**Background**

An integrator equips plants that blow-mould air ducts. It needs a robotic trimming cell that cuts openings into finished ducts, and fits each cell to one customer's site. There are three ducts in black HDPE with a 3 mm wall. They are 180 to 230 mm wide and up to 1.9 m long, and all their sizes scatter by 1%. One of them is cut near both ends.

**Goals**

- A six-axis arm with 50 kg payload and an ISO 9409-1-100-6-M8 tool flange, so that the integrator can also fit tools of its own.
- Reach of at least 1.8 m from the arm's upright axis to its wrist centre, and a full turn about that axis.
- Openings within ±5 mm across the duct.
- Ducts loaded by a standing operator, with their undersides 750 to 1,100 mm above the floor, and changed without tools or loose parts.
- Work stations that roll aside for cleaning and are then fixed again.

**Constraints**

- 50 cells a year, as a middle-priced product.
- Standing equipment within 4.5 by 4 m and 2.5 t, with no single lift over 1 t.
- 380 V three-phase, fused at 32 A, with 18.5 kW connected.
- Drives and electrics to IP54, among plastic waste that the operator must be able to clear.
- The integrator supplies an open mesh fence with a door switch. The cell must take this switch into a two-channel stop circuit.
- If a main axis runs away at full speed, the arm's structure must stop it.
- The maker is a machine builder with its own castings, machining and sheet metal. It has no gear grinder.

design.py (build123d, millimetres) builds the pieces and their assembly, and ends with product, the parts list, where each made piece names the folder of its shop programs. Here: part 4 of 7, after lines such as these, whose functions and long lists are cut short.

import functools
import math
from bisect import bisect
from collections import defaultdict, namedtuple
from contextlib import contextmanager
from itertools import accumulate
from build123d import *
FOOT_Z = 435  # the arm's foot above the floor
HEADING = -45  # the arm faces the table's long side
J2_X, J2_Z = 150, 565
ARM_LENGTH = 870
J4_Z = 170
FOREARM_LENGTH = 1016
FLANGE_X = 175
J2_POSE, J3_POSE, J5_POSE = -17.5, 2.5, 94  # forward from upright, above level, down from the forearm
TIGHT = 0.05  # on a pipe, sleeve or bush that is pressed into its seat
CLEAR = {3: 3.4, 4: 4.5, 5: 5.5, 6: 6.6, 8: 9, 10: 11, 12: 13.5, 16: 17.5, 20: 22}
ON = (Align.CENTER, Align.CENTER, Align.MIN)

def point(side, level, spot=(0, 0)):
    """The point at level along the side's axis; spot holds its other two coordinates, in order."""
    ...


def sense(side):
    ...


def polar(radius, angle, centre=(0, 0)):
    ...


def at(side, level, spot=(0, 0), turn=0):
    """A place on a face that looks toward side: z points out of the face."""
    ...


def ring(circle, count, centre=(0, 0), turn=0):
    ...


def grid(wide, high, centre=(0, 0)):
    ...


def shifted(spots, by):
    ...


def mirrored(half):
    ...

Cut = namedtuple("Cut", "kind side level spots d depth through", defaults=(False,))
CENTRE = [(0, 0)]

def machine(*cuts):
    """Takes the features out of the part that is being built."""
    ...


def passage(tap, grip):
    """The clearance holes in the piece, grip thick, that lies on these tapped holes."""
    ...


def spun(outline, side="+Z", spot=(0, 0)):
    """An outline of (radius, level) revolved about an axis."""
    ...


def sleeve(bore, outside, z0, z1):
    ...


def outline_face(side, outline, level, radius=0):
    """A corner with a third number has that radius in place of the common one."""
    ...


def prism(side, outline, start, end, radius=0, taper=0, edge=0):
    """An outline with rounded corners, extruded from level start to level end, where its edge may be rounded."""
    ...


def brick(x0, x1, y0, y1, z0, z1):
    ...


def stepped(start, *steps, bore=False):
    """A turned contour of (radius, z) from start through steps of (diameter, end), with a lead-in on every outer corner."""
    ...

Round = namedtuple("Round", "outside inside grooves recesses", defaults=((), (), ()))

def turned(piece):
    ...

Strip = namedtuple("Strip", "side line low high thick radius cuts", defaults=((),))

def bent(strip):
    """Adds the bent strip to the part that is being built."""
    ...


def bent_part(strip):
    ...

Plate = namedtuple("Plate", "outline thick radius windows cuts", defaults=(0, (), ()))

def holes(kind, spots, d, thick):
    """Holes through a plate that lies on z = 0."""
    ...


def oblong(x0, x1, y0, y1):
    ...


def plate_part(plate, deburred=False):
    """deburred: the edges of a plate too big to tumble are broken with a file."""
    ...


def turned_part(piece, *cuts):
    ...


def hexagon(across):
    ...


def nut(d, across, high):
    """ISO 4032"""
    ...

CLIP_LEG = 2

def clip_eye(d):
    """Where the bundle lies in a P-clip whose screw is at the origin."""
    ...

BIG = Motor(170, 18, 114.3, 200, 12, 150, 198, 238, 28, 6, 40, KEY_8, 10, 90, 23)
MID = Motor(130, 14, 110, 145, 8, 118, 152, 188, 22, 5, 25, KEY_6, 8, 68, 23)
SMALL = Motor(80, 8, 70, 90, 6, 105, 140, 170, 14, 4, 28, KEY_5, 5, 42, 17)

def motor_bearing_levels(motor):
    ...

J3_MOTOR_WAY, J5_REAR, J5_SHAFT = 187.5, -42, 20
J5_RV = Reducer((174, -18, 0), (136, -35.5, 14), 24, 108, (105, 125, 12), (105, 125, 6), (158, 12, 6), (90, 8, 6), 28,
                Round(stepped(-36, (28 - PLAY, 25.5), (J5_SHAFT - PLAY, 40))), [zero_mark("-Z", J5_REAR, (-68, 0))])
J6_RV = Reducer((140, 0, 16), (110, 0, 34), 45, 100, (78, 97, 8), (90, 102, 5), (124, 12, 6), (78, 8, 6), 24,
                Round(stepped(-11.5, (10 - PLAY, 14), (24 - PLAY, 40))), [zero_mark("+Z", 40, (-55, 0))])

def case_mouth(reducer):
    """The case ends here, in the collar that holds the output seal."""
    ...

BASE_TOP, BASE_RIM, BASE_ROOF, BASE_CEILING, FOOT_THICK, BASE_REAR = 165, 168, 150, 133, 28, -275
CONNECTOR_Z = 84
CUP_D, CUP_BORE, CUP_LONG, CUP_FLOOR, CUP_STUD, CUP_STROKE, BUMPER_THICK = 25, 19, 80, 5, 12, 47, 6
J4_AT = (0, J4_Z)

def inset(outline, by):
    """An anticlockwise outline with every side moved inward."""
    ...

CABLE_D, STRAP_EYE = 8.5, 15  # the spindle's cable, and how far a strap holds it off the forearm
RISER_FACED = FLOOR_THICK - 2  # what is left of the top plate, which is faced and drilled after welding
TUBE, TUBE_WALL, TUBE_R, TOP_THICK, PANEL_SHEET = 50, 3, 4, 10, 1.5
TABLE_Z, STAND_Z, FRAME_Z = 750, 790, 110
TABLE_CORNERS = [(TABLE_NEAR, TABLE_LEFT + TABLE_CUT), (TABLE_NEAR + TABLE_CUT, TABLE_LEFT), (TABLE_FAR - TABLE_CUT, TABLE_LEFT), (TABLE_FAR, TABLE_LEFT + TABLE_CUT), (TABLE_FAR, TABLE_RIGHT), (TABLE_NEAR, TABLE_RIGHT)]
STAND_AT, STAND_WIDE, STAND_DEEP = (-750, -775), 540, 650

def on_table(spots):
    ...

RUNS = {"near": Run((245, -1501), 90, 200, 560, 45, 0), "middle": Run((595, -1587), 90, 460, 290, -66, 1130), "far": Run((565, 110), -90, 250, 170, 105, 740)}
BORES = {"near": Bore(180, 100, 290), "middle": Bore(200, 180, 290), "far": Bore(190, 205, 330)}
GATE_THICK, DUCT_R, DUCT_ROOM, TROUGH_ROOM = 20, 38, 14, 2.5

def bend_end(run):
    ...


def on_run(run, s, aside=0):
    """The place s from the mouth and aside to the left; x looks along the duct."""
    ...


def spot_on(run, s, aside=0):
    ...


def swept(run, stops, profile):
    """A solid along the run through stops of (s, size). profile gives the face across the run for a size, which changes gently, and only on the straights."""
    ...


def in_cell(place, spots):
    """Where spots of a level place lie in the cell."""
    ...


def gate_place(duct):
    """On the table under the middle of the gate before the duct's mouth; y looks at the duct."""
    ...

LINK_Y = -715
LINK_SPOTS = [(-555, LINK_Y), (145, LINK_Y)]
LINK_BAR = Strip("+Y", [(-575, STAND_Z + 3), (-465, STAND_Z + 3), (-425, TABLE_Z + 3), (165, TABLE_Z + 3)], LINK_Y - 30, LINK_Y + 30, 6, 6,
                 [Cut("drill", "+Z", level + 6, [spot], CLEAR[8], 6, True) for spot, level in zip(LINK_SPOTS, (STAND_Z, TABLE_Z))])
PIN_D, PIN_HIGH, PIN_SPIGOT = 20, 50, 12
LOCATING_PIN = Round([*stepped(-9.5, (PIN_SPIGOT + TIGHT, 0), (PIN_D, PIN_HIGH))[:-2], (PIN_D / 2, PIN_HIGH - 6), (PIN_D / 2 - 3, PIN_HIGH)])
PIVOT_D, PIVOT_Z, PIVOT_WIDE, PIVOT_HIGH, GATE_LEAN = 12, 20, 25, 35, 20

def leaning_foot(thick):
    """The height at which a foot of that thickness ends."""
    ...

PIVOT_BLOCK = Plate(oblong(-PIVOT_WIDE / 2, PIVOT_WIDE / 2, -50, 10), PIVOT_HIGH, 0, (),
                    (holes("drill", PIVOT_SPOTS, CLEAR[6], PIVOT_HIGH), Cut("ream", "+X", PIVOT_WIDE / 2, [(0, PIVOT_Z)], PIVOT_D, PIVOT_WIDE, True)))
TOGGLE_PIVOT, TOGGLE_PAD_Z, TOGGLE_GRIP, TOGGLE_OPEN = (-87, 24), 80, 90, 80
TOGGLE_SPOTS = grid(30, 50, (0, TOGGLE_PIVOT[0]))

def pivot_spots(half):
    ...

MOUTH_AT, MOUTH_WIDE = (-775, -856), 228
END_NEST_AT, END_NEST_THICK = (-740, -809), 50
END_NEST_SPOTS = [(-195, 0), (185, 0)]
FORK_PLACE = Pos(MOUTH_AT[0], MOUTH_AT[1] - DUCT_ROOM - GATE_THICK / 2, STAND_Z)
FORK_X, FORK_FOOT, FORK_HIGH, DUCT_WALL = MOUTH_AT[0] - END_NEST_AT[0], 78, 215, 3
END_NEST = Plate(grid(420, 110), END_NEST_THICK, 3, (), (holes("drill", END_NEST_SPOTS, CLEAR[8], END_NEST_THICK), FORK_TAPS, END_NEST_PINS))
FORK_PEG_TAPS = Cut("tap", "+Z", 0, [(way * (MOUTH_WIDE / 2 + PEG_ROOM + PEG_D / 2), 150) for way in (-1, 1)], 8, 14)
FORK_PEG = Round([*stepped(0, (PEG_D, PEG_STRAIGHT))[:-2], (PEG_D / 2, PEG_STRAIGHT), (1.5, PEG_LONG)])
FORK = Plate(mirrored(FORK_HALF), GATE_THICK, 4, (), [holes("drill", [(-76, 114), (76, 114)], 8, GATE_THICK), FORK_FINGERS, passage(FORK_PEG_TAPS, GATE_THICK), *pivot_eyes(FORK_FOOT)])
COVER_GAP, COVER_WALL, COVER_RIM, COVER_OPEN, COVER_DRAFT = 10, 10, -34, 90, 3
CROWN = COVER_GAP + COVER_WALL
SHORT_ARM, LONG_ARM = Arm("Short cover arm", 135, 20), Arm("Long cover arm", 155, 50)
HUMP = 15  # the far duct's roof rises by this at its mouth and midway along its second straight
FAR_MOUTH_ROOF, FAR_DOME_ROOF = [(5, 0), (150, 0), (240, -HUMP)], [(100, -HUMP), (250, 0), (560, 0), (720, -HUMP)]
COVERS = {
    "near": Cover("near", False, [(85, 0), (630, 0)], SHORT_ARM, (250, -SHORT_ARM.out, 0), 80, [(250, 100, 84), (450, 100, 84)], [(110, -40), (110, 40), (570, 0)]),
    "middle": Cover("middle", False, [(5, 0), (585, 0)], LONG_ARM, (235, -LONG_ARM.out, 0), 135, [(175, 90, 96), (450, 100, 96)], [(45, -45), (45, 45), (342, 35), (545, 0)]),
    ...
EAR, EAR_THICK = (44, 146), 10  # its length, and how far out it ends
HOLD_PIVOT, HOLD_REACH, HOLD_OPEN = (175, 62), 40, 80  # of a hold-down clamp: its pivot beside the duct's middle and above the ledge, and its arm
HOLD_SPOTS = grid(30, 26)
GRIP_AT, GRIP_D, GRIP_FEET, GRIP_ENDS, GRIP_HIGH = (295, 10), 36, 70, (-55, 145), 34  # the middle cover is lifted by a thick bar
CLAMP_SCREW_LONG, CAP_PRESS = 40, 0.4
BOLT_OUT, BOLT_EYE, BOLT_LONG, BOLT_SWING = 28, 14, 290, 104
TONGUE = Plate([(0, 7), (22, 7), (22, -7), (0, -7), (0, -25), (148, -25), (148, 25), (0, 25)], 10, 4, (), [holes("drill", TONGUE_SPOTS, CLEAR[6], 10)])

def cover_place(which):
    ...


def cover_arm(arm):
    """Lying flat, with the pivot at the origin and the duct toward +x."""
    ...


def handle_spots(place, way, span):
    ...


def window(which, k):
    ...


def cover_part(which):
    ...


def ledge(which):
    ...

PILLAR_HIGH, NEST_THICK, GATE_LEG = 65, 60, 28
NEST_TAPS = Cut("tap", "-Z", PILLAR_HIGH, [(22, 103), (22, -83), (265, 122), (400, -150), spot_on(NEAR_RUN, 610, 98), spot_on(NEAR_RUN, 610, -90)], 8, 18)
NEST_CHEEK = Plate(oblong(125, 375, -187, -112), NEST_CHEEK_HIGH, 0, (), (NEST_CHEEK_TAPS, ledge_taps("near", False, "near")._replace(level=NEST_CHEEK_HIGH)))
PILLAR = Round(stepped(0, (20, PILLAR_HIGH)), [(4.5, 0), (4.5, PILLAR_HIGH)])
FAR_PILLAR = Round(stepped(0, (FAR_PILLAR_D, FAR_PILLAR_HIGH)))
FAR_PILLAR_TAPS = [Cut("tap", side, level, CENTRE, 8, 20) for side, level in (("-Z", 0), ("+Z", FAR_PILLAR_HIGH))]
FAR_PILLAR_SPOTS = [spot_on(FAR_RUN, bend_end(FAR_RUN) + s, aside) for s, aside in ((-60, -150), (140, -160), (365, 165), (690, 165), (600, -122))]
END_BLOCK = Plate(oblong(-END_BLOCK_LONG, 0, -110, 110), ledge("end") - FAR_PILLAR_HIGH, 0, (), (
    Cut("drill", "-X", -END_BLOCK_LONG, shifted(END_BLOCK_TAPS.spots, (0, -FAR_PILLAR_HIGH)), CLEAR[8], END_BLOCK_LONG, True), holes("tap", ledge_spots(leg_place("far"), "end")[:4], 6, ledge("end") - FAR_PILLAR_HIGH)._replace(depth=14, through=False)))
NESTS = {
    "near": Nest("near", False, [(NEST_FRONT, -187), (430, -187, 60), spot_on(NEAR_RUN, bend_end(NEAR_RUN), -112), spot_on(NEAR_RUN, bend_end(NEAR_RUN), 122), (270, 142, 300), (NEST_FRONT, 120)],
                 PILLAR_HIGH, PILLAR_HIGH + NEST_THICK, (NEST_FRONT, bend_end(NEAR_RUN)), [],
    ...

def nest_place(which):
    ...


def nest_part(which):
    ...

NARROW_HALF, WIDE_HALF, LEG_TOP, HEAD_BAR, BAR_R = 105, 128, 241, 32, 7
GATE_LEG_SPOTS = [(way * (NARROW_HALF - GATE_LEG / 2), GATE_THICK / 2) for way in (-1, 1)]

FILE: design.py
CROSS_BAR_TAPS = [Cut("tap", side, sense(side) * (NARROW_HALF - GATE_LEG), [(y, GATE_THICK / 2) for y in (72, 98)], 6, 14) for side in ("-X", "+X")]
GATE_LEG_CUTS = [Cut("drill", "+X", GATE_LEG / 2, [(PIVOT_Z, 0)], PIVOT_D + 0.1, GATE_LEG, True), Cut("drill", "+X", GATE_LEG / 2, [(y, 0) for y, _ in CROSS_BAR_TAPS[0].spots], CLEAR[6], GATE_LEG, True), Cut("tap", "+Y", LEG_TOP, CENTRE, 8, 16)]
HOOK_TAPS = Cut("tap", "+Z", (GATE_THICK + HEAD_BAR) / 2, [(x, LEG_TOP + HEAD_BAR / 2) for x in (-10, 10)], 6, 14)
HEAD_BAR_CUTS = [HOOK_TAPS, Cut("drill", "+Y", LEG_TOP + HEAD_BAR, GATE_LEG_SPOTS, CLEAR[8], HEAD_BAR, True)]
HEAD_BAR_HALF = NARROW_HALF + 10
STRIKE_TAPS = holes("tap", [(x, 98) for x in (-48, -16, 16, 48)], 6, GATE_THICK)
CROSS_BAR = Plate(oblong(GATE_LEG - NARROW_HALF, NARROW_HALF - GATE_LEG, 60, 110), GATE_THICK, 0, (), [STRIKE_TAPS, *CROSS_BAR_TAPS])
STRIKE_PLATE = Plate(oblong(-58, 58, 68, 108), 3, 3, (), [holes("drill", STRIKE_TAPS.spots, CLEAR[6], 3)])  # the toggle clamp bears on it
TOGGLE_PLACES = {"fork": FORK_PLACE, "gate": gate_place("near") * Pos(0, -STRIKE_PLATE.thick)}
HOOK_LEVEL = BORES["near"].top + CROWN + TONGUE.thick + 2
GATE_HOOK = Strip("+X", [(LEG_TOP + 6, HOOK_TAPS.level + 2), (HOOK_LEVEL, HOOK_TAPS.level + 2), (HOOK_LEVEL, -48)], -18, 18, 4, 4, [passage(HOOK_TAPS, 4)])
# The wide gate is fixed; a swing bolt before it clamps the middle cover's tongue on it.
WIDE_HIGH = BORES["middle"].top + CROWN
WIDE_GATE_TAPS = Cut("tap", "-Y", 0, [(way * (WIDE_HALF - GATE_LEG / 2), GATE_THICK / 2) for way in (-1, 1)], 8, 18)
WIDE_GATE = Plate(mirrored([(WIDE_HALF - GATE_LEG - 30, WIDE_HIGH - 33), (WIDE_HALF - GATE_LEG, WIDE_HIGH - 63), (WIDE_HALF - GATE_LEG, 0), (WIDE_HALF + 50, 0), (WIDE_HALF + 50, 28), (WIDE_HALF, 28),
                            (WIDE_HALF, WIDE_HIGH - 40), (WIDE_HALF - 26, WIDE_HIGH)]), GATE_THICK, 2, (), [WIDE_GATE_TAPS])
BOLT_PLACE = gate_place("middle") * Pos(0, -BOLT_OUT)
PIVOT_BASE_SPOTS = [(-48, -20), (48, -20)]
PIVOT_BASE = Plate(oblong(-60, 60, -55, 15), 35, 0, (), (holes("drill", PIVOT_BASE_SPOTS, CLEAR[8], 35), Cut("tap", "+Z", 35, pivot_spots(BOLT_EYE / 2), 6, 12)))

NEST_SPOTS = in_cell(nest_place("near"), NEST_TAPS.spots)
BLOCK_SPOTS = [spot for which in ("middle", "long") for spot in in_cell(nest_place(which), NESTS[which].cuts[0].spots)]
UPRIGHT_SPOTS = [*in_cell(gate_place("middle"), [(x, 0) for x, _ in WIDE_GATE_TAPS.spots]), *in_cell(nest_place("far"), FAR_PILLAR_SPOTS)]
SETTING_PINS = [(436, -1690), (1174, 269)]  # the cutter is touched on both to find the table and its angle
TABLE_EARTH = holes("tap", [(700, -330)], 6, TOP_THICK)
STAND_EARTH = holes("tap", [(-600, -530)], 6, TOP_THICK)
TABLE_TOP = Plate(inset(TABLE_CORNERS, -10), TOP_THICK, 5, (), (
    holes("drill", on_table([*NEST_SPOTS, *BLOCK_SPOTS, *UPRIGHT_SPOTS]), CLEAR[8], TOP_THICK), holes("tap", on_table([LINK_SPOTS[1], *in_cell(BOLT_PLACE, PIVOT_BASE_SPOTS)]), 8, TOP_THICK),
    holes("tap", on_table([*in_cell(gate_place("near"), pivot_spots(NARROW_HALF)), *in_cell(TOGGLE_PLACES["gate"], TOGGLE_SPOTS)]), 6, TOP_THICK), holes("ream", on_table(SETTING_PINS), PIN_SPIGOT, TOP_THICK), TABLE_EARTH))
STAND_CORNERS = grid(STAND_WIDE, STAND_DEEP, STAND_AT)
STAND_EAR = [(STAND_CORNERS[1][0], LINK_Y + 35), (-362, -650), (-328, STAND_CORNERS[3][1])]  # under the duct, behind the link bar
STAND_TOP = Plate([*STAND_CORNERS[:2], *STAND_EAR, STAND_CORNERS[3]], TOP_THICK, 4, (), (
    holes("tap", [*shifted(END_NEST_SPOTS, END_NEST_AT), LINK_SPOTS[0]], 8, TOP_THICK), holes("tap", in_cell(FORK_PLACE, [*pivot_spots(FORK_FOOT), *TOGGLE_SPOTS]), 6, TOP_THICK), STAND_EARTH))


def make_table_top():
    return plate_part(TABLE_TOP, deburred=True)


def make_stand_top():
    return plate_part(STAND_TOP, deburred=True)


def make_link_bar():
    return bent_part(LINK_BAR)


def make_locating_pin():
    return turned_part(LOCATING_PIN)


def make_pivot_block():
    return plate_part(PIVOT_BLOCK)


def make_pivot_base():
    return plate_part(PIVOT_BASE)


def make_end_nest():
    return plate_part(END_NEST)


def make_fork():
    return plate_part(FORK)


def make_fork_peg():
    return turned_part(FORK_PEG, FORK_PEG_TAPS._replace(side="-Z", spots=CENTRE))


def make_nest_cheek():
    return plate_part(NEST_CHEEK)


def make_pillar():
    return turned_part(PILLAR)


def make_strike_plate():
    return plate_part(STRIKE_PLATE)


def make_gate_hook():
    return bent_part(GATE_HOOK)


def make_wide_gate():
    return plate_part(WIDE_GATE, deburred=True)


def make_near_nest():
    return nest_part("near")


def make_middle_nest():
    return nest_part("middle")


def make_long_nest():
    return nest_part("long")


def make_far_nest():
    return nest_part("far")


def make_near_cover():
    return cover_part("near")


def make_middle_cover():
    return cover_part("middle")


def make_long_cover():
    return cover_part("long")


def make_far_cover():
    return cover_part("far")


def make_end_cover():
    return cover_part("end")


def make_short_cover_arm():
    return plate_part(cover_arm(SHORT_ARM))


def make_long_cover_arm():
    return plate_part(cover_arm(LONG_ARM))


def make_cover_tongue():
    return plate_part(TONGUE)


def make_far_pillar():
    return turned_part(FAR_PILLAR, *FAR_PILLAR_TAPS)


def make_end_block():
    return plate_part(END_BLOCK)


def make_gate_cross_bar():
    return plate_part(CROSS_BAR)


def make_gate_leg():
    with BuildPart() as leg:
        extrude(outline_face("+Y", grid(GATE_LEG, GATE_LEG), leaning_foot(GATE_LEG), BAR_R), LEG_TOP - leaning_foot(GATE_LEG))
        machine(*GATE_LEG_CUTS)
    return leg.part


def make_gate_head_bar():
    with BuildPart() as bar:
        extrude(outline_face("+X", grid(HEAD_BAR, HEAD_BAR, (LEG_TOP + HEAD_BAR / 2, GATE_THICK / 2)), -HEAD_BAR_HALF, BAR_R), 2 * HEAD_BAR_HALF)
        machine(*HEAD_BAR_CUTS)
    return bar.part


def make_grip_bar():
    with BuildPart() as grip:
        add(spun([(0, GRIP_ENDS[0]), *stepped(GRIP_ENDS[0], (GRIP_D - 8, GRIP_ENDS[0] + 4), (GRIP_D, GRIP_ENDS[1] - 4), (GRIP_D - 8, GRIP_ENDS[1])), (0, GRIP_ENDS[1])], "+X", (0, GRIP_HIGH)))
        with Locations(*handle_spots((0, 0), 0, GRIP_FEET)):
            Cylinder(10, GRIP_HIGH, align=ON)
        machine(Cut("bore", "-Z", 0, handle_spots((0, 0), 0, GRIP_FEET), 6, 12))
    return grip.part


def make_clamp_screw():
    """DIN 653 M8, with its tip on z = 0"""
    return turned_part(Round(stepped(0, (8, CLAMP_SCREW_LONG), (24, CLAMP_SCREW_LONG + 8))))


def make_clamp_cap():
    return spun([(0, -5), (10, -5), (10, 1), (7, 5), (4 - TIGHT, 5), (4 - TIGHT, 0), (0, 0)])


def make_hold_down_base():
    z = HOLD_PIVOT[1]
    with BuildPart() as base:
        add(prism("+Z", grid(44, 40), 0, 3, 4))
        for x in (-7.1, 4.1):
            add(prism("+X", [(-19, 1), (19, 1), (9, z + 9), (-9, z + 9)], x, x + 3))
        add(spun([(0, -9), (4, -9), (4, 9), (0, 9)], "+X", (0, z)))
        machine(holes("drill", HOLD_SPOTS, CLEAR[6], 3))
    return base.part


def make_hold_down_lever():
    pivot, ear = (0, HOLD_PIVOT[1]), LONG_ARM.under + PIVOT_Z + COVER_RIM + EAR_THICK
    with BuildPart() as lever:
        with BuildSketch(Plane.YZ):
            for end, wide in (((HOLD_REACH, pivot[1]), 12), (polar(62, 130, pivot), 15)):
                SlotCenterPoint((Vector(pivot) + Vector(end)) / 2, end, wide)
            with Locations(pivot):
                Circle(10)
                Circle(4.03, mode=Mode.SUBTRACT)
        extrude(amount=4, both=True)
        add(spun([(0, ear), (7, ear), (7, ear + 6), (3, ear + 6), (3, pivot[1] + 16), (0, pivot[1] + 16)], "+Z", (0, HOLD_REACH)))
    return lever.part


def make_toggle_base():
    y, z = TOGGLE_PIVOT
    with BuildPart() as base:
        add(prism("+Z", grid(44, 68, (0, y)), 0, 3, 4))
        for x in (-7.1, 4.1):
            add(prism("+X", [(y - 30, 1), (y + 30, 1), (y + 9, z + 10), (y - 9, z + 10)], x, x + 3))
        add(spun([(0, -9), (4, -9), (4, 9), (0, 9)], "+X", TOGGLE_PIVOT))
        machine(holes("drill", TOGGLE_SPOTS, CLEAR[6], 3))
    return base.part


def make_toggle_lever():
    head, grip_way = (-GATE_THICK / 2 - 18, TOGGLE_PAD_Z), 180 - TOGGLE_OPEN + math.degrees(math.asin((TOGGLE_PIVOT[1] - 8) / TOGGLE_GRIP))
    with BuildPart() as lever:
        with BuildSketch(Plane.YZ):
            for end, wide in ((head, 14), (polar(TOGGLE_GRIP, grip_way, TOGGLE_PIVOT), 16)):
                SlotCenterPoint((Vector(TOGGLE_PIVOT) + Vector(end)) / 2, end, wide)
            with Locations(TOGGLE_PIVOT):
                Circle(11)
                Circle(4.03, mode=Mode.SUBTRACT)
        extrude(amount=4, both=True)
        add(spun([(0, head[0]), (3, head[0]), (3, head[0] + 10), (9, head[0] + 10), (9, -GATE_THICK / 2), (0, -GATE_THICK / 2)], "+Y", (0, TOGGLE_PAD_Z)))
    return lever.part


def make_swing_bolt():
    """DIN 444 M12"""
    with BuildPart() as bolt:
        add(spun([(0, -BOLT_EYE / 2), (12.5, -BOLT_EYE / 2), (12.5, BOLT_EYE / 2), (0, BOLT_EYE / 2)], "+X"))
        turned(Round(stepped(0, (12, BOLT_LONG))))
        machine(Cut("drill", "+X", BOLT_EYE / 2, CENTRE, PIVOT_D + 0.06, BOLT_EYE, True))
    return bolt.part


def make_handle_nut():
    with BuildPart() as part:
        turned(Round(stepped(0, (26, 24))))
        add(spun([(0, -52), *stepped(-52, (11, 52)), (0, 52)], "+X", (0, 16)))
        Hole(6)
    return part.part


# The mouldings that the cell trims. Of each: the stops of its roof, and where it has a stiffening bead or a collar
FAR_BEND_END = bend_end(RUNS["far"])
ROOFS = {"near": [(0, 0), (bend_end(RUNS["near"]), 0)], "middle": [(0, 0), (bend_end(RUNS["middle"]) + RUNS["middle"].after, 0)],
         "far": [(0, 0), *FAR_MOUTH_ROOF[1:], *[(FAR_BEND_END + s, roof) for s, roof in FAR_DOME_ROOF], (FAR_BEND_END + RUNS["far"].after, -HUMP)]}
BEADS = {"near": [], "middle": [(s, 0) for s in (8, *range(625, 880, 42), ROOFS["middle"][1][0] - 8)], "far": [(8, 0), (FAR_BEND_END + 80, -HUMP), (ROOFS["far"][-1][0] - 8, -HUMP)]}
BEAD_WIDE, BEAD_RISE = 12, 5

# The near duct runs on through the air to the stand: rows of x, y, heading, width, bottom and top
FREE_RUN = [(*MOUTH_AT, 90, MOUTH_WIDE, 840, 998), (MOUTH_AT[0], -755, 90, MOUTH_WIDE, 840, 998), (-735, -650, 52, 205, 846, 980), (-630, -590, 14, 188, 848, 958), (-490, -596, -10, 180, 850, 954), (-260, -682, -23, 180, 870, 984),
            (-60, -792, -33, 180, 876, 1022), (*spot_on(RUNS["near"], bend_end(RUNS["near"])), RUNS["near"].turn - 90, BORES["near"].wide, TABLE_Z + BORES["near"].low, TABLE_Z + BORES["near"].top)]

# The openings that the cutter makes: in which duct, the outline, the level of the wall's top, the cutter's way and the spindle's roll
Opening = namedtuple("Opening", "duct outline top way roll")


def under_window(which, k, roll):
    return Opening(COVERS[which].duct, in_cell(cover_place(which), inset(window(which, k), 10)), cover_place(which).position.Z, (0, 0, -1), roll)


OPENINGS = [Opening("near", oblong(-820, -730, -805, -760), 998, (0.3, -0.3, -1), -60), under_window("near", 1, -30), under_window("long", 0, 20), under_window("far", 0, -45)]


def duct(which):
    bore, run = BORES[which], RUNS[which]

    def across(roof, wall):
        return outline_face("+X", oblong(wall - bore.wide / 2, bore.wide / 2 - wall, TABLE_Z + bore.low + wall, TABLE_Z + bore.top + roof - wall), 0, DUCT_R - wall)

    def outlines(rows, wall):
        return [(Plane((x, y, (z0 + z1) / 2), polar(1, way + 90), polar(1, way)) * outline_face("+Z", grid(wide - 2 * wall, z1 - z0 - 2 * wall), 0, DUCT_R - wall)).outer_wire() for x, y, way, wide, z0, z1 in rows]

    with BuildPart() as moulding:
        add(swept(run, ROOFS[which], lambda roof: across(roof, 0)))
        for s, roof in BEADS[which]:  # over roof and shoulders
            bead = outline_face("+X", grid(bore.wide + 2 * BEAD_RISE, 200, (0, TABLE_Z + bore.top + roof + BEAD_RISE - 100)), -BEAD_WIDE / 2, DUCT_R + BEAD_RISE)
            add(on_run(run, s) * (Solid.extrude(bead, (BEAD_WIDE, 0, 0)) & brick(-20, 20, -200, 200, TABLE_Z + ledge(which) + 4, 1200)))
        add(swept(run, ROOFS[which], lambda roof: across(roof, DUCT_WALL)), mode=Mode.SUBTRACT)
        for rows in (FREE_RUN[:2], FREE_RUN[1:]) * (which == "near"):
            add(Solid.make_loft(outlines(rows, 0)) - Solid.make_loft(outlines(rows, DUCT_WALL)))
        for opening in (opening for opening in OPENINGS if opening.duct == which):
            add(prism("+Z", opening.outline, opening.top - 20, opening.top + 20, 6), mode=Mode.SUBTRACT)
    return moulding.part


# ---------------------------------------------------------------- bought equipment, each with its front toward -y
CONTROLLER_AT, VACUUM_AT, CABINET_AT, PENDANT_AT = (2190, 110), (2170, 665), (2215, 1270), (1657, 220)

# The pendant's lead is 10 m long, so that it reaches every station and the outside of the fence. What isn't needed hangs coiled on a hook on the controller's side
LEAD_D, COIL_D, COIL_TURNS, COIL_AT, HOOK_D = 8, 360, 7.5, (30, 720), 24


def make_controller():
    with BuildPart() as cabinet:
        add(prism("+Z", oblong(-320, 350, -265, 265), 0, 40, 8))  # plinth
        add(prism("+Z", oblong(-330, 360, -275, 275), 40, 975, 8))
        add(prism("+Z", oblong(-336, 372, -296, 281), 975, 1005, 10, 0, 4))  # rain roof
        for left, right in ((-322, -84), (-80, 352)):  # switch panel and door
            add(prism("-Y", oblong(left, right, 48, 968), -275, -290, 8))
        add(prism("+Y", oblong(-200, 240, 300, 860), 275, 300, 8))  # the heat exchanger on its back
        add(spun([(0, -329), (HOOK_D / 2, -329), (HOOK_D / 2, -425), (30, -425), (30, -430), (0, -430)], "+X", (COIL_AT[0], COIL_AT[1] + (COIL_D - LEAD_D - HOOK_D) / 2 - 1)))  # hook
        add(spun([(0, -290), (26, -290), (22, -312), (0, -312)], "+Y", (-250, 880)))  # isolator
    return cabinet.part


PENDANT_OUTLINE, PENDANT_THICK = [(-160, -165, 85), (140, -165, 60), (140, 175, 70), (-160, 175, 150)], 70
PENDANT_WINDOW, PENDANT_EDGE = oblong(-90, 90, -115, 50), 28
TRAY_NEAR, TRAY_FAR, TRAY_TIES = 745, 1000, (200, 1150)
TRAY_LANES = [TRAY_NEAR + 35 + 45 * k for k in range(5)]
TRAY_HOLES = [(260, 892), (1090, 892), *[(x, lane + by) for x in TRAY_TIES for lane in TRAY_LANES for by in (-12, 12)]]  # two anchors, and a pair for each cable tie
TRAY_EARTH = Cut("drill", "-Y", TRAY_NEAR - 1, [(130, 36)], CLEAR[6], 2, True)
TRAY = Strip("+X", [(TRAY_NEAR, 60), (TRAY_NEAR, 1), (TRAY_FAR, 1), (TRAY_FAR, 60)], 60, 1220, 2, 3, [Cut("drill", "+Z", 2, TRAY_HOLES, CLEAR[8], 2, True), TRAY_EARTH])  # behind the table


def make_cable_tray():
    return bent_part(TRAY)


def make_pendant():
    with BuildPart() as pendant:
        extrude(outline_face("+Z", PENDANT_OUTLINE, 0), PENDANT_THICK)
        fillet(pendant.edges().group_by(Axis.Z)[-1], PENDANT_EDGE)
        fillet(pendant.edges().group_by(Axis.Z)[0], 14)
        add(prism("+Z", PENDANT_WINDOW, PENDANT_THICK - 6, PENDANT_THICK, 28), mode=Mode.SUBTRACT)
        with Locations((15, 90, PENDANT_THICK)), GridLocations(24, 24, 6, 2):
            Box(17, 17, 2, align=ON)
    return pendant.part


def make_pendant_grip():
    with BuildPart() as grip:
        add(spun([(0, -50), *stepped(-50, (34, 50)), (0, 50)], "+X", (-200, 18)))
        with Locations((0, -165, 16)), GridLocations(76, 0, 2, 1):
            Box(14, 35, 10, align=(Align.CENTER, Align.MAX, Align.MIN))
    return grip.part


def make_enabling_switch():
    """Three positions: let go or squeezed right in, it stops the arm"""
    return prism("+X", oblong(-40, 50, 18, 38), 140, 146, 6, 0, 2)


def make_pendant_screen():
    return prism("+Z", inset(PENDANT_WINDOW, 1.5), PENDANT_THICK - 6, PENDANT_THICK - 4, 26.5)


def button(d, high):
    return spun([(0, 0), (14, 0), (14, high - 10), (d / 2, high - 9), (d / 2, high - 3), (d / 2 - 4, high), (0, high)])


# The vacuum draws through its wand, the hose and the elbow on its head into the drum, and out through filter, blower and the vents in the head's rim.
# The wand is parked mouth up in a holder; the operator takes it out to clear nests and table of chips.
HOSE_D, HOSE_BORE, DRUM_TOP = 62, 50, 1345
WAND_AT, WAND_D, WAND_ENDS = (385, -120), 76, (480, 1335)
ELBOW_AT, ELBOW_R = (235, 1410), 100


def make_vacuum_drum():
    with BuildPart() as drum:
        add(spun([(0, 160), (235, 160), (235, 620), (246, 625), (246, 660), (240, 665), (240, 1170), (245, 1176), (240, 1182), (240, DRUM_TOP), (233, DRUM_TOP), (233, 163), (0, 163)]))
        add(prism("+Z", [(234, -54), (WAND_AT[0], -140), (WAND_AT[0], -100), (237, -14)], 760, 800))  # the wand's holder
        add(spun([(0, 760), (WAND_D / 2 + 5, 760), (WAND_D / 2 + 5, 800), (0, 800)], "+Z", WAND_AT))
        machine(Cut("bore", "+Z", 800, [WAND_AT], WAND_D, 40))
        for way in (205, 330):  # lid latches
            add(Rot(0, 0, way) * brick(238, 258, -16, 16, 1250, 1340))
    return drum.part


def make_vacuum_wand():
    low, high = WAND_ENDS
    with BuildPart() as wand:
        add(spun([(HOSE_BORE / 2, low), (WAND_D / 2 - 4, low), (WAND_D / 2, low + 40), (WAND_D / 2, high), (WAND_D / 2 - 1.5, high), (WAND_D / 2 - 1.5, low + 45)], "+Z", WAND_AT))
        split(bisect_by=Plane((*WAND_AT, high - 15), z_dir=(0, 0.35, 1)), keep=Keep.BOTTOM)  # its mouth is cut aslant
    return wand.part


def make_vacuum_filter():
    with BuildPart() as cartridge:
        add(spun([(0, 1000), (90, 1000), (90, DRUM_TOP), (70, DRUM_TOP), (70, 1010), (0, 1010)]))
        with Locations((0, 0, 1170)), PolarLocations(80, 12):
            Box(30, 4, 280, mode=Mode.SUBTRACT)
    return cartridge.part


def make_vacuum_head():
    x, z = ELBOW_AT
    with BuildPart() as head:
        add(spun([(0, DRUM_TOP), (254, DRUM_TOP), (254, 1385), (222, 1395), (212, 1432), (190, 1442), (14, 1442), (12, 1490), (0, 1492)]))
        for way in range(10, 360, 20):  # ribs
            add(Rot(0, 0, way) * prism("+Y", [(200, 1380), (250, 1380), (244, 1402), (200, 1430)], -8, 8))
        for d, mode in ((HOSE_D + 10, Mode.ADD), (HOSE_BORE, Mode.SUBTRACT)):
            add(Solid.revolve(Face(Wire.make_circle(d / 2, Plane((x - ELBOW_R, 0, z)))), 90, Axis((x, 0, z), (0, 1, 0))), mode=mode)
        machine(Cut("bore", "-Z", DRUM_TOP, [(x - ELBOW_R, 0)], HOSE_BORE, z - DRUM_TOP), Cut("bore", "-Z", DRUM_TOP, CENTRE, 140, 80))
        with Locations((0, 0, 1365)), PolarLocations(160, 4, 60, 60, endpoint=True):  # vents
            Box(200, 30, 18, mode=Mode.SUBTRACT)
    return head.part


def make_vacuum_hose():
    cuff = (ELBOW_AT[0], 0, ELBOW_AT[1] + ELBOW_R)
    with BuildPart() as hose:
        with BuildLine() as path:
            FilletPolyline(cuff, (500, 0, cuff[2]), (535, 70, 340), (*WAND_AT, 340), (*WAND_AT, WAND_ENDS[0]), radius=[240, 110, 110])
        with BuildSketch(Plane(cuff, z_dir=(1, 0, 0))):
            Circle(HOSE_D / 2)
            Circle(HOSE_BORE / 2, mode=Mode.SUBTRACT)
        sweep(path=path.line)
    return hose.part


def make_vacuum_trolley():
    with BuildPart() as trolley:
        add(prism("+Z", grid(540, 500), 125, 160, 40))
        for x, y in grid(420, 400):
            add(spun([(0, y - 18), (64, y - 18), (64, y + 18), (0, y + 18)], "+Y", (x, 64)))
        add(brick(-235, -85, -250, -232, 150, 1120))
        with BuildLine(Plane.XY.offset(1110)) as path:
            FilletPolyline((-200, -241), (-480, -241), (-480, 120), (-215, 120), radius=50)
        with BuildSketch(Plane((-200, -241, 1110), z_dir=(1, 0, 0))):
            Circle(8)
        sweep(path=path.line)
    return trolley.part


# ---------------------------------------------------------------- cell cabinet: its front, with the console, toward -y; the doors are on its back, clear of the vacuum
CABINET_WIDE, CABINET_DEEP, CABINET_LOW, CABINET_TOP, CABINET_SHEET = 1280, 440, 150, 1400, 2
CABINET_SIDE, CABINET_FACE, CABINET_MIDDLE = CABINET_WIDE / 2 - CABINET_SHEET / 2, CABINET_DEEP / 2, (CABINET_LOW + CABINET_TOP) / 2
CABINET_HIGH = CABINET_TOP - CABINET_LOW - 2 * CABINET_SHEET
BAYS, BAY_OPENING = {"power": -305, "control": 305}, (520, 1120)
FAN_AT, VENT_AT, VENT_SIDE = (0, 420), (0, 1180), 124  # a filter fan low in the right wall, and its outlet above it
VENT_CUTS = [Cut("flat", "+X", CABINET_SIDE - 1, grid(VENT_SIDE, VENT_SIDE, spot), 3, CABINET_SHEET) for spot in (FAN_AT, VENT_AT)]
CABINET_WALL = Strip("+Z", mirrored([(CABINET_SIDE, 1 - CABINET_FACE), (CABINET_SIDE, CABINET_FACE - CABINET_SHEET)][::-1]), CABINET_LOW + CABINET_SHEET, CABINET_TOP - CABINET_SHEET, CABINET_SHEET, 3, VENT_CUTS)
CABINET_FRAME = Plate(grid(CABINET_WIDE, CABINET_HIGH), CABINET_SHEET, 0, [(grid(*BAY_OPENING, (x, 0)), 10) for x in BAYS.values()])
SKID_X = 570
SKID = Strip("+Y", [(25, 1.5), (-25, 1.5), (-25, CABINET_LOW - 1.5), (25, CABINET_LOW - 1.5)], 20 - CABINET_FACE, CABINET_FACE - 20, 3, 3, [holes("drill", [(4, -150), (4, 150)], CLEAR[12], 3)])
# The console stands on the roof, which is open under it.
CONSOLE_ENDS, CONSOLE_TOP, CONSOLE_FOOT, CONSOLE_BROW = (-440, 640), 1600, -180, -120
CONSOLE_LINE = [(CONSOLE_FOOT, CABINET_TOP + 0.3), (CONSOLE_BROW, CONSOLE_TOP - 1), (CABINET_FACE - 1, CONSOLE_TOP - 1), (CABINET_FACE - 1, CABINET_TOP)]
CONSOLE_SHELL = Strip("+X", CONSOLE_LINE, CONSOLE_ENDS[0] + CABINET_SHEET, CONSOLE_ENDS[1] - CABINET_SHEET, CABINET_SHEET, 3)
CONSOLE_END = Plate([(CONSOLE_FOOT - 1, CABINET_TOP), (CABINET_FACE, CABINET_TOP), (CABINET_FACE, CONSOLE_TOP, 5), (CONSOLE_BROW - 0.7, CONSOLE_TOP, 5)], CABINET_SHEET)
CONSOLE_SLOPE = Vector(0, *CONSOLE_LINE[1]) - Vector(0, *CONSOLE_LINE[0])
CONSOLE = Plane(Vector(0, *CONSOLE_LINE[0]) + CONSOLE_SLOPE / 2, (1, 0, 0), Vector(1, 0, 0).cross(CONSOLE_SLOPE)).offset(CABINET_SHEET / 2)
BUTTONS = {"Grey button": [*[(x, y) for x in (-290, -205, -120) for y in (-15, 45)], (0, 15), (255, 55), (400, 45)], "Green button": [(90, 15), (300, -20), (320, 45)], "Stop button": [(180, 15)]}
BUTTON_THREAD, BUTTON_HOLE, BUTTON_DEEP, GLAND_THREAD, TOWER_AT = 22, 22.4, 40, 25, (190, -20)
CONSOLE_HOLES = [*[CONSOLE.location * Pos(*spot) for spots in BUTTONS.values() for spot in spots], Pos(*TOWER_AT, CONSOLE_TOP)]
CABINET_ROOF = Plate(grid(CABINET_WIDE, CABINET_DEEP), CABINET_SHEET, 5, [(oblong(-400, 600, -150, 160), 20)])
# Two mounting plates stand on two tubes behind the front wall. On a plate, seen from the doors, x runs to the right and y up.
BEARER, BEARER_WALL, BEARER_LONG = 25, 3, 1120
MOUNTING_SIZE, MOUNTING_SHEET, MOUNTING_SPOTS = (500, 1000), 3, grid(460, 960)
BEARER_TAPS = Cut("tap", "+Z", BEARER, [(middle + x, 0) for middle in BAYS.values() for x, y in MOUNTING_SPOTS if y > 0], 6, BEARER_WALL, True)
RAIL_LONG, RAIL_HIGH, RAILS = 440, 7.5, {"power": (380, 160, -390), "control": (380, -390)}  # top-hat rails, EN 60715 35 x 7.5
# What sits on the rails: its piece, bay, place, and width, height and depth
Device = namedtuple("Device", "piece bay at size")
BREAKER, CONTACTOR, TERMINALS = (54, 85, 70), (45, 78, 90), (52, 60, 46)
DEVICES = {
    "main": Device("Main breaker", "power", (-150, 380), BREAKER), "controller breaker": Device("Controller breaker", "power", (-96, 380), BREAKER), "vacuum breaker": Device("Vacuum breaker", "power", (-42, 380), BREAKER),
    "spindle breaker": Device("Spindle breaker", "power", (12, 380), BREAKER), "supply breaker": Device("Supply breaker", "power", (66, 380), BREAKER), "supply": Device("Power supply", "power", (160, 380), (64, 120, 110)),
    "vacuum contactor": Device("Contactor", "power", (-36, 160), CONTACTOR), "spindle contactor": Device("Contactor", "power", (30, 160), CONTACTOR),
    "mains": Device("Terminal block", "power", (-150, -390), TERMINALS), "to controller": Device("Terminal block", "power", (-90, -390), TERMINALS), "to vacuum": Device("Terminal block", "power", (-30, -390), TERMINALS),
    "PLC": Device("PLC", "control", (-20, 380), (200, 100, 75)), "relay": Device("Safety relay", "control", (150, 380), (45, 100, 114)), "signals": Device("Signal block", "control", (130, -390), (64, 60, 46)),
}
INVERTER = Device("Inverter", "power", (135, -120), (140, 220, 160))
INVERTER_TAPS = holes("tap", grid(120, 240, INVERTER.at), 5, MOUNTING_SHEET)
# The cables enter through glands in the floor: under which device, and how thick
GLANDS, GLAND_Y = {"mains": 15, "to controller": 11.5, "to vacuum": 8, "signals": 9, "inverter": CABLE_D}, -150
GLAND_SPOTS = {name: (BAYS[device.bay] - device.at[0], GLAND_Y) for name in GLANDS for device in [DEVICES.get(name, INVERTER)]}
CABINET_EARTH = holes("drill", [(-175, -40)], CLEAR[6], CABINET_SHEET)  # for the shell's earth screw, on bare metal
CABINET_FLOOR = Plate(grid(CABINET_WIDE, CABINET_DEEP), CABINET_SHEET, 5, (), [holes("drill", list(GLAND_SPOTS.values()), GLAND_THREAD + 0.4, CABINET_SHEET), CABINET_EARTH])
# A door, seen from outside with its hinge on the left: x from the opening's middle, y up, z out of the frame. A foam gasket seals it, and a quarter-turn lock catches behind the frame.
LEAF_WIDE, LEAF_HIGH, LEAF_OUT, GASKET_WIDE, GASKET_FREE, LOCK_X, LOCK_REACH = 590, 1190, 18, 20, 20, 232, 42
CABINET_DOOR = Strip("+Y", mirrored([(LEAF_WIDE / 2 - 1, 2), (LEAF_WIDE / 2 - 1, LEAF_OUT - 1)]), -LEAF_HIGH / 2, LEAF_HIGH / 2, CABINET_SHEET, 2, [Cut("drill", "+Z", LEAF_OUT, [(LOCK_X, 0)], BUTTON_HOLE, CABINET_SHEET, True)])
GASKET = Plate(grid(*[side + 2 * GASKET_WIDE + 10 for side in BAY_OPENING]), GASKET_FREE, 15, [(grid(*[side + 10 for side in BAY_OPENING]), 5)])
KNUCKLE, KNUCKLE_LONG, KNUCKLE_PIN, KNUCKLE_LEVELS, DOOR_OPEN = 16, 40, (8, 70), (-450, 0, 450), 205  # weld-on hinges; their pins are driven in once the door is hung
CABINET_HINGE, LOCK_SQUARE, CAM_THICK = (-LEAF_WIDE / 2 - KNUCKLE / 2, LEAF_OUT), 8, 4


def rail_taps(y):
    return holes("tap", [(way * (RAIL_LONG / 2 - 12), y) for way in (-1, 1)], 5, MOUNTING_SHEET)


def mounting_plate(bay):
    return Plate(grid(*MOUNTING_SIZE), MOUNTING_SHEET, 5, (), [holes("drill", MOUNTING_SPOTS, CLEAR[6] + 1.4, MOUNTING_SHEET), *map(rail_taps, RAILS[bay]), *[INVERTER_TAPS] * (bay == INVERTER.bay)])


def make_cabinet_wall():
    return bent_part(CABINET_WALL)


def make_cabinet_frame():
    return plate_part(CABINET_FRAME)


def make_cabinet_floor():
    return plate_part(CABINET_FLOOR)


def make_cabinet_roof():
    return plate_part(CABINET_ROOF)


def make_cabinet_skid():
    return bent_part(SKID)


def make_console():
    with BuildPart() as console:
        bent(CONSOLE_SHELL)
        with Locations(*CONSOLE_HOLES):
            Cylinder(BUTTON_HOLE / 2, 3 * CABINET_SHEET, mode=Mode.SUBTRACT)
    return console.part


def make_console_end():
    return plate_part(CONSOLE_END)


def make_plate_bearer():
    with BuildPart() as bearer:
        with BuildSketch(Plane.YZ), Locations((0, BEARER / 2)):
            RectangleRounded(BEARER, BEARER, TUBE_R)
            RectangleRounded(BEARER - 2 * BEARER_WALL, BEARER - 2 * BEARER_WALL, TUBE_R - BEARER_WALL, mode=Mode.SUBTRACT)
        extrude(amount=BEARER_LONG / 2, both=True)
        machine(BEARER_TAPS)
    return bearer.part


def make_power_plate():
    return plate_part(mounting_plate("power"))


def make_control_plate():
    return plate_part(mounting_plate("control"))


def make_cabinet_door():
    return bent_part(CABINET_DOOR)


def make_door_gasket():
    return plate_part(GASKET)


def make_hinge_foot():
    """The frame's half of a hinge about y."""
    with BuildPart() as half:
        add(spun([(0, -KNUCKLE_LONG), (KNUCKLE / 2 - 1, -KNUCKLE_LONG), (KNUCKLE / 2 - 1, 0), (0, 0)], "+Y"))
        add(brick(-5, 5, -KNUCKLE_LONG, 0, -LEAF_OUT, 0))
        machine(Cut("drill", "+Y", 0, CENTRE, KNUCKLE_PIN[0], KNUCKLE_LONG, True))
    return half.part


def make_hinge_socket():
    with BuildPart() as half:
        extrude(outline_face("+Y", grid(KNUCKLE, KNUCKLE), 0, 1), KNUCKLE_LONG)
        machine(Cut("drill", "-Y", 0, CENTRE, KNUCKLE_PIN[0] + 0.2, KNUCKLE_LONG, True))
    return half.part


def make_hinge_pin():
    (d, long), neck = KNUCKLE_PIN, KNUCKLE_LONG + 0.3
    return spun([(0, neck - long), (d / 2 - 1, neck - long), (d / 2, neck - long + 2), (d / 2, neck), (7, neck), (7, neck + 3), (0, neck + 3)], "+Y")


LOCK_BACK = -LEAF_OUT - CABINET_SHEET - 0.1  # the face of the cam, from the door's outside
LOCK_TAP = Cut("tap", "-Z", LOCK_BACK - CAM_THICK, CENTRE, 4, 9)


def make_lock_barrel():
    return spun([(6.05, LOCK_BACK + 0.05), (BUTTON_THREAD / 2, LOCK_BACK + 0.05), (BUTTON_THREAD / 2, 0), (15, 0), (14, 4), (6.05, 4)])


def make_lock_knob():
    with BuildPart() as knob:
        add(spun([(0, LOCK_BACK), (6, LOCK_BACK), (6, 4.05), (9, 4.05), (9, 7), (0, 7)]))
        add(prism("-Z", grid(LOCK_SQUARE, LOCK_SQUARE), LOCK_BACK, LOCK_TAP.level))
        add(prism("+Z", grid(26, 5), 7, 20, 2))
        machine(LOCK_TAP)
    return knob.part


def make_lock_cam():
    """Its leading wing is bent back, and draws the door on to its gasket."""
    with BuildPart() as cam:
        extrude(outline_face("-Z", oblong(-9, LOCK_REACH, -9, 9), LOCK_BACK, 3), CAM_THICK)
        add(prism("+X", shifted([(-5, 0), (-21, -7), (-21, -7 - CAM_THICK), (-5, -CAM_THICK)], (0, LOCK_BACK)), 14, LOCK_REACH - 3))
        extrude(outline_face("-Z", grid(LOCK_SQUARE + 0.1, LOCK_SQUARE + 0.1), LOCK_BACK), CAM_THICK, mode=Mode.SUBTRACT)
    return cam.part


def make_lock_washer():
    """ISO 7093 4"""
    return sleeve(4.3, 12, 0, 1)


def panel_nut(d):
    return nut(d, d + 6, 5)


def panel_button(d, high):
    """IEC 60947-5-1, for a 22 hole; its terminals are on its tail."""
    return button(d, high) + sleeve(0, BUTTON_THREAD, -BUTTON_DEEP, 0)


def make_signal_tower():
    return spun([(0, -14), (BUTTON_THREAD / 2, -14), (BUTTON_THREAD / 2, 0), (25, 0), (25, 10), (9, 12), (9, 100), (22, 102), (22, 210), (0, 212)])


def cable_gland(d):
    with BuildPart() as gland:
        add(spun([(0, -10), (GLAND_THREAD / 2, -10), (GLAND_THREAD / 2, 0), (14, 0), (14, 20), (11, 26), (0, 26)]))
        add(prism("+Z", hexagon(30), 0, 5))
        Hole(d / 2)
    return gland.part


def vent(deep):
    """A louvred grille with a filter mat, which clips into the wall; with a fan it reaches deeper."""
    with BuildPart() as grille:
        add(prism("+Z", grid(VENT_SIDE + 24, VENT_SIDE + 24), 0, 6, 6))
        add(prism("-Z", grid(VENT_SIDE, VENT_SIDE), 0, -deep, 3))
        with GridLocations(0, 14, 1, 8):
            Box(VENT_SIDE - 16, 6, 2 * deep + 20, mode=Mode.SUBTRACT)
    return grille.part


def rail_section():
    return mirrored([(13.5, 0), (13.5, RAIL_HIGH - 1), (17.5, RAIL_HIGH - 1), (17.5, RAIL_HIGH), (12.5, RAIL_HIGH), (12.5, 1)])


def make_top_hat_rail():
    with BuildPart() as bar:
        add(prism("+X", rail_section(), -RAIL_LONG / 2, RAIL_LONG / 2))
        machine(passage(rail_taps(0)._replace(level=0), 1))
    return bar.part


def comb_pins(middle):
    """The three pins of the busbar that a breaker's upper terminals clamp."""
    return [brick(middle + x - 3, middle + x + 3, BREAKER[1] / 2 - 12, BREAKER[1] / 2, 27, 29) for x in (-BREAKER[0] / 3, 0, BREAKER[0] / 3)]


def device(size):
    """A unit that clips on a top-hat rail; its terminals lie in its shoulders."""
    wide, high, deep = size
    with BuildPart() as unit:
        add(prism("+X", mirrored([(high / 2, 2), (high / 2, 0.7 * deep), (0.27 * high, 0.7 * deep), (0.27 * high, deep)]), -wide / 2, wide / 2))
        add(prism("+X", mirrored([(14, 0), (14, RAIL_HIGH - 1), (17.5, RAIL_HIGH - 1), (17.5, RAIL_HIGH)]), -wide, wide), mode=Mode.SUBTRACT)
        add(prism("+Z", grid(wide - 12, 10), deep, deep + 4, 2))
        if size == BREAKER:
            add(comb_pins(0), mode=Mode.SUBTRACT)
    return unit.part


def make_busbar():
    """The comb that feeds all the breakers from the main one."""
    middles = [unit.at[0] for unit in DEVICES.values() if unit.size == BREAKER]
    with BuildPart() as comb:
        add(brick(middles[0] - BREAKER[0] / 2, middles[-1] + BREAKER[0] / 2, BREAKER[1] / 2, BREAKER[1] / 2 + 16, 18, 40))
        add([pin for middle in middles for pin in comb_pins(middle)])
    return comb.part


def make_inverter():
    wide, high, deep = INVERTER.size
    with BuildPart() as inverter:
        add(prism("+Z", grid(wide, high + 36), 0, 3, 4))
        add(prism("+Z", grid(wide, high), 0, deep, 6, 0, 4))
        with Locations((0, 0, 22)), GridLocations(12, 0, 10, 1):  # the ways of the air through its heat sink
            Box(7, high, 30, mode=Mode.SUBTRACT)
        machine(holes("drill", shifted(INVERTER_TAPS.spots, [-v for v in INVERTER.at]), CLEAR[5], 3))
    return inverter.part


# ---------------------------------------------------------------- the links' places
CELL = Rot(0, 0, HEADING)
RISER = Pos(0, 0, FOOT_Z - RISER_FACED) * CELL
BASE = Pos(0, 0, FOOT_Z) * CELL
ARM = BASE * Pos(J2_X, 0, J2_Z) * Rot(0, J2_POSE, 0)
ELBOW = ARM * Pos(0, 0, ARM_LENGTH) * Rot(0, -J2_POSE - J3_POSE, 0)
FOREARM = ELBOW * at("+X", 0, J4_AT)
WRIST = ELBOW * Pos(FOREARM_LENGTH, 0, J4_Z)
YOKE = WRIST * Rot(0, J5_POSE, 0)
TOOL = YOKE * at("-X", FLANGE_X)
FLIP = Rot(180, 0, 0)

# ---------------------------------------------------------------- every copy, in the order in which it is fitted
# The arm's screws are class 12.9 and go in with medium threadlocker; base, connector plate, motor plate, cheek cover, J5 cap and the flanges on the reducers' carriers and the neck lie on liquid gasket
PLACES, BODIES, JOINS, ORDER = defaultdict(list), defaultdict(list), [], [[]]


def xyz(frame, *p):
    return [round(v, 3) for v in (frame * Pos(*(p or (0, 0, 0)))).position]


def heading(frame, *way):
    return [round(v, 6) for v in (frame * Pos(*(way or (0, 0, 1)))).position - frame.position]


def put(pieces, body, *places, way=1, travel=150, join=None, **step):
    """Fits a copy at each place, coming down the place's z axis (way -1: up it; or from a direction). The parts of a unit are {piece: body or (body, shift)}."""
    names = []
    for place in places:
        for piece, where in ({pieces: body} if isinstance(pieces, str) else pieces).items():
            on, shift = where if isinstance(where, tuple) else (where, Pos())
            for one in shift if isinstance(shift, list) else [shift]:
                PLACES[piece].append(place * one)
                names.append(f"{piece}-{len(PLACES[piece])}")
                BODIES[on].append(names[-1])
    if join:
        JOINS.extend([name, other, join[-1]] for name in names for other in join[:-1])
    ORDER[-1].append({"put": names, **(step or {"from": heading(places[0], 0, 0, way) if way in (1, -1) else way, "travel": travel})})
    return names if len(names) > 1 else names[0]


@contextmanager
def group(name, way=None, travel=None, **step):
    """What is put within is built aside first."""
    ORDER.append([])
    yield
    steps = ORDER.pop()
    ORDER[-1] += [{"group": name, "steps": steps}, {"put": ["@" + name], **(step or {"from": way, "travel": travel})}]


def screws(frame, taps, grip, length, body, sideways=False, sunk=0):
    """Socket screws through grip into the tapped holes, from as far as their heads lie sunk; sideways, each is brought there from outside its circle."""
    piece, places = f"Screw M{taps.d}x{length}", [frame * at(taps.side, taps.level, spot) * Pos(0, 0, grip) for spot in taps.spots]
    if not sideways:
        return put(piece, body, *places, travel=length + sunk + 2)
    for place, spot in zip(places, taps.spots):
        put(piece, body, place, path=[heading(place, 0, 0, length + sunk + 0.5), heading(frame, *point(taps.side, 0, spot) * 1.5)])


def dowels(frame, reamed, piece, body, length=16):
    put(f"Dowel {reamed.d}x{length}", body, *[frame * at(reamed.side, reamed.level, spot) * Pos(0, 0, -reamed.depth) for spot in reamed.spots], travel=length + 4, join=(piece, "press"))


BEARINGS = {"6900": (10, 22, 6), "6001": (12, 28, 8), "6002": (15, 32, 9), "6805": (25, 37, 7), "6907": (35, 55, 10), "6814": (70, 90, 10)}
WASHERS = {4: (4.3, 15, 1.5), 5: (5.3, 20, 2.5), 6: (6.4, 28, 2.5), 8: (8.4, 30, 3), 10: (10.5, 38, 5)}
HARD_WASHER, PLAIN_WASHER = (6.4, 12, 1.6), (8.4, 16, 1.6)


def bearing(size, place, shaft_body, housing_body, on=None, into=None, cage_body=None):
    """One ring is pressed on a shaft or into a housing."""
    inner, _, outer = put({f"Bearing {size} inner ring": shaft_body, f"Bearing {size} ball ring": cage_body or housing_body, f"Bearing {size} outer ring": housing_body}, None, place, way=-1)
    JOINS.extend([ring, seat, "press"] for ring, seat in ((inner, on), (outer, into)) if seat)


def key(size, shaft, d, z, body, along=0):
    """along: how far the key is brought in along the shaft, where it lies in a bore."""
    put(f"Key {size.wide}x{size.high}x{size.long}", body, shaft * Pos(d / 2 - size.sunk, 0, z), path=[heading(shaft, size.sunk + 0.7, 0, 0), *[heading(shaft, 0, 0, along)] * bool(along)])


def end_screw(place, d, length, body):
    """A screw and washer that draw a gear onto its shaft."""
    put(f"Washer M{d}", body, place)
    put(f"Screw M{d}x{length}", body, place * Pos(0, 0, WASHERS[d][2]))


def reducer(axis, size, place, case, carrier, turn=0):
    _, low, high = size.body
    bearings = [Pos(0, 0, low), Pos(0, 0, high - size.bearing[2])]
    seals = [Pos(0, 0, case_mouth(size)) * FLIP] + [Pos(0, 0, J5_REAR)] * (size is J5_RV)  # the J5 reducer stands in the open at both ends
    put({f"{axis} reducer case": case, f"{axis} main bearing": (case, bearings), f"{axis} output seal": (case, seals), f"{axis} reducer carrier": carrier,
         f"{axis} reducer input": ("J2 rotor" if axis == "J2" else f"{axis} input", Rot(0, 0, turn))}, None, place)
    put(f"{axis} O ring", case, place * FLIP if size is J6_RV else place, in_place="opened")


def wheel_on_input(piece, gear, taps, shaft, length, body):
    high = gear.blank.outside[-1][1]
    put(piece, body, shaft * Pos(0, 0, taps.level + 3 - high), way=-1)
    screws(shaft, taps, high - taps.d - 4, length, body)


MOTOR_NAMES = {BIG: "Main motor", MID: "Elbow motor", SMALL: "Wrist motor"}
MOTORS = {}


def rotor_shares(axis):
    """A drive that passes through other axes turns with them too."""
    return [f"{axis} rotor by {other}" for other in {"J5": ["J4"], "J6": ["J4", "J5"]}.get(axis, [])]


def motor(axis, size, place, body, gear=None, turn=0, draw=0, length=0):
    """A servo motor with its key and pinion; turn is the way, about its own axis, in which a tooth gap of the pinion looks."""
    name, rotor = MOTOR_NAMES[size], f"{axis} rotor"
    spin = Rot(0, 0, turn + 180 / gear.teeth if gear else 0)
    with group(f"{axis} motor", heading(place, 0, 0, -1), 120):
        bearings = {f"{name} {end} bearing": (on, Pos(0, 0, z)) for end, on, z in zip(("front", "rear"), [*rotor_shares(axis), body, body], motor_bearing_levels(size))}
        stator, _, encoder, shaft, *_ = put({f"{name} stator": body, f"{name} brake": body, f"{name} encoder": body, f"{name} rotor": (rotor, spin), **bearings}, None, place)
        put(f"{name} O ring", body, place, in_place="opened")
        key(size.key, place * spin, size.shaft, (size.collar + size.reach) / 2, rotor)
        if gear:
            put(f"{axis} pinion", rotor, place * spin)
            end_screw(place * Pos(0, 0, gear.blank.outside[-1][1] if size is SMALL else size.reach + 1), size.draw, draw, rotor)
    screws(place, Cut("tap", "-Z", 0, ring(size.circle, 4), size.screw, 0), size.flange, length, body)
    MOTORS[axis] = size, place, stator, shaft, encoder


def bearing_toward(place, target):
    """The angle about the place's z axis at which the target place lies."""
    local = (place.inverse() * target).position
    return math.degrees(math.atan2(local.Y, local.X))


CLIPS, OPEN_CLIPS, LAID_AFTER = {}, [], {}


def clip(name, d, place, body, length=12):
    """The clip stays open until its harness lies in it."""
    CLIPS[name] = {"by": put(f"P clip {d}", body, place, travel=30), "at": xyz(place, *clip_eye(d)), "along": heading(place, 0, 1, 0)}
    OPEN_CLIPS.append((name, f"Screw M6x{length}", body, place * Pos(0, 0, CLIP_LEG)))


def lay_and_close(*harnesses):
    LAID_AFTER.update(dict.fromkeys(harnesses, ORDER[-1][-1]["put"][-1]))
    while OPEN_CLIPS:
        name, *screw = OPEN_CLIPS.pop(0)
        CLIPS[name]["after"] = put(*screw, travel=14)


def hard_stop(seat, body, pieces=("Crush cup", "Bumper"), long=CUP_LONG):
    cup = put(pieces[0], body, seat, travel=CUP_STUD + 2)
    put(pieces[1], body, seat * Pos(0, 0, long), travel=12, join=(cup, "press"))


def grease_ports(frame, tap, body):
    put("Grease nipple", body, frame * at(tap.side, tap.level, tap.spots[0]), travel=10)
    put("Plug M6", body, frame * at(tap.side, tap.level, tap.spots[1]), travel=10)


UP, DOWN = [0, 0, 1], [0, 0, -1]
PANEL = BASE * at("-X", BASE_REAR, (0, CONNECTOR_Z))
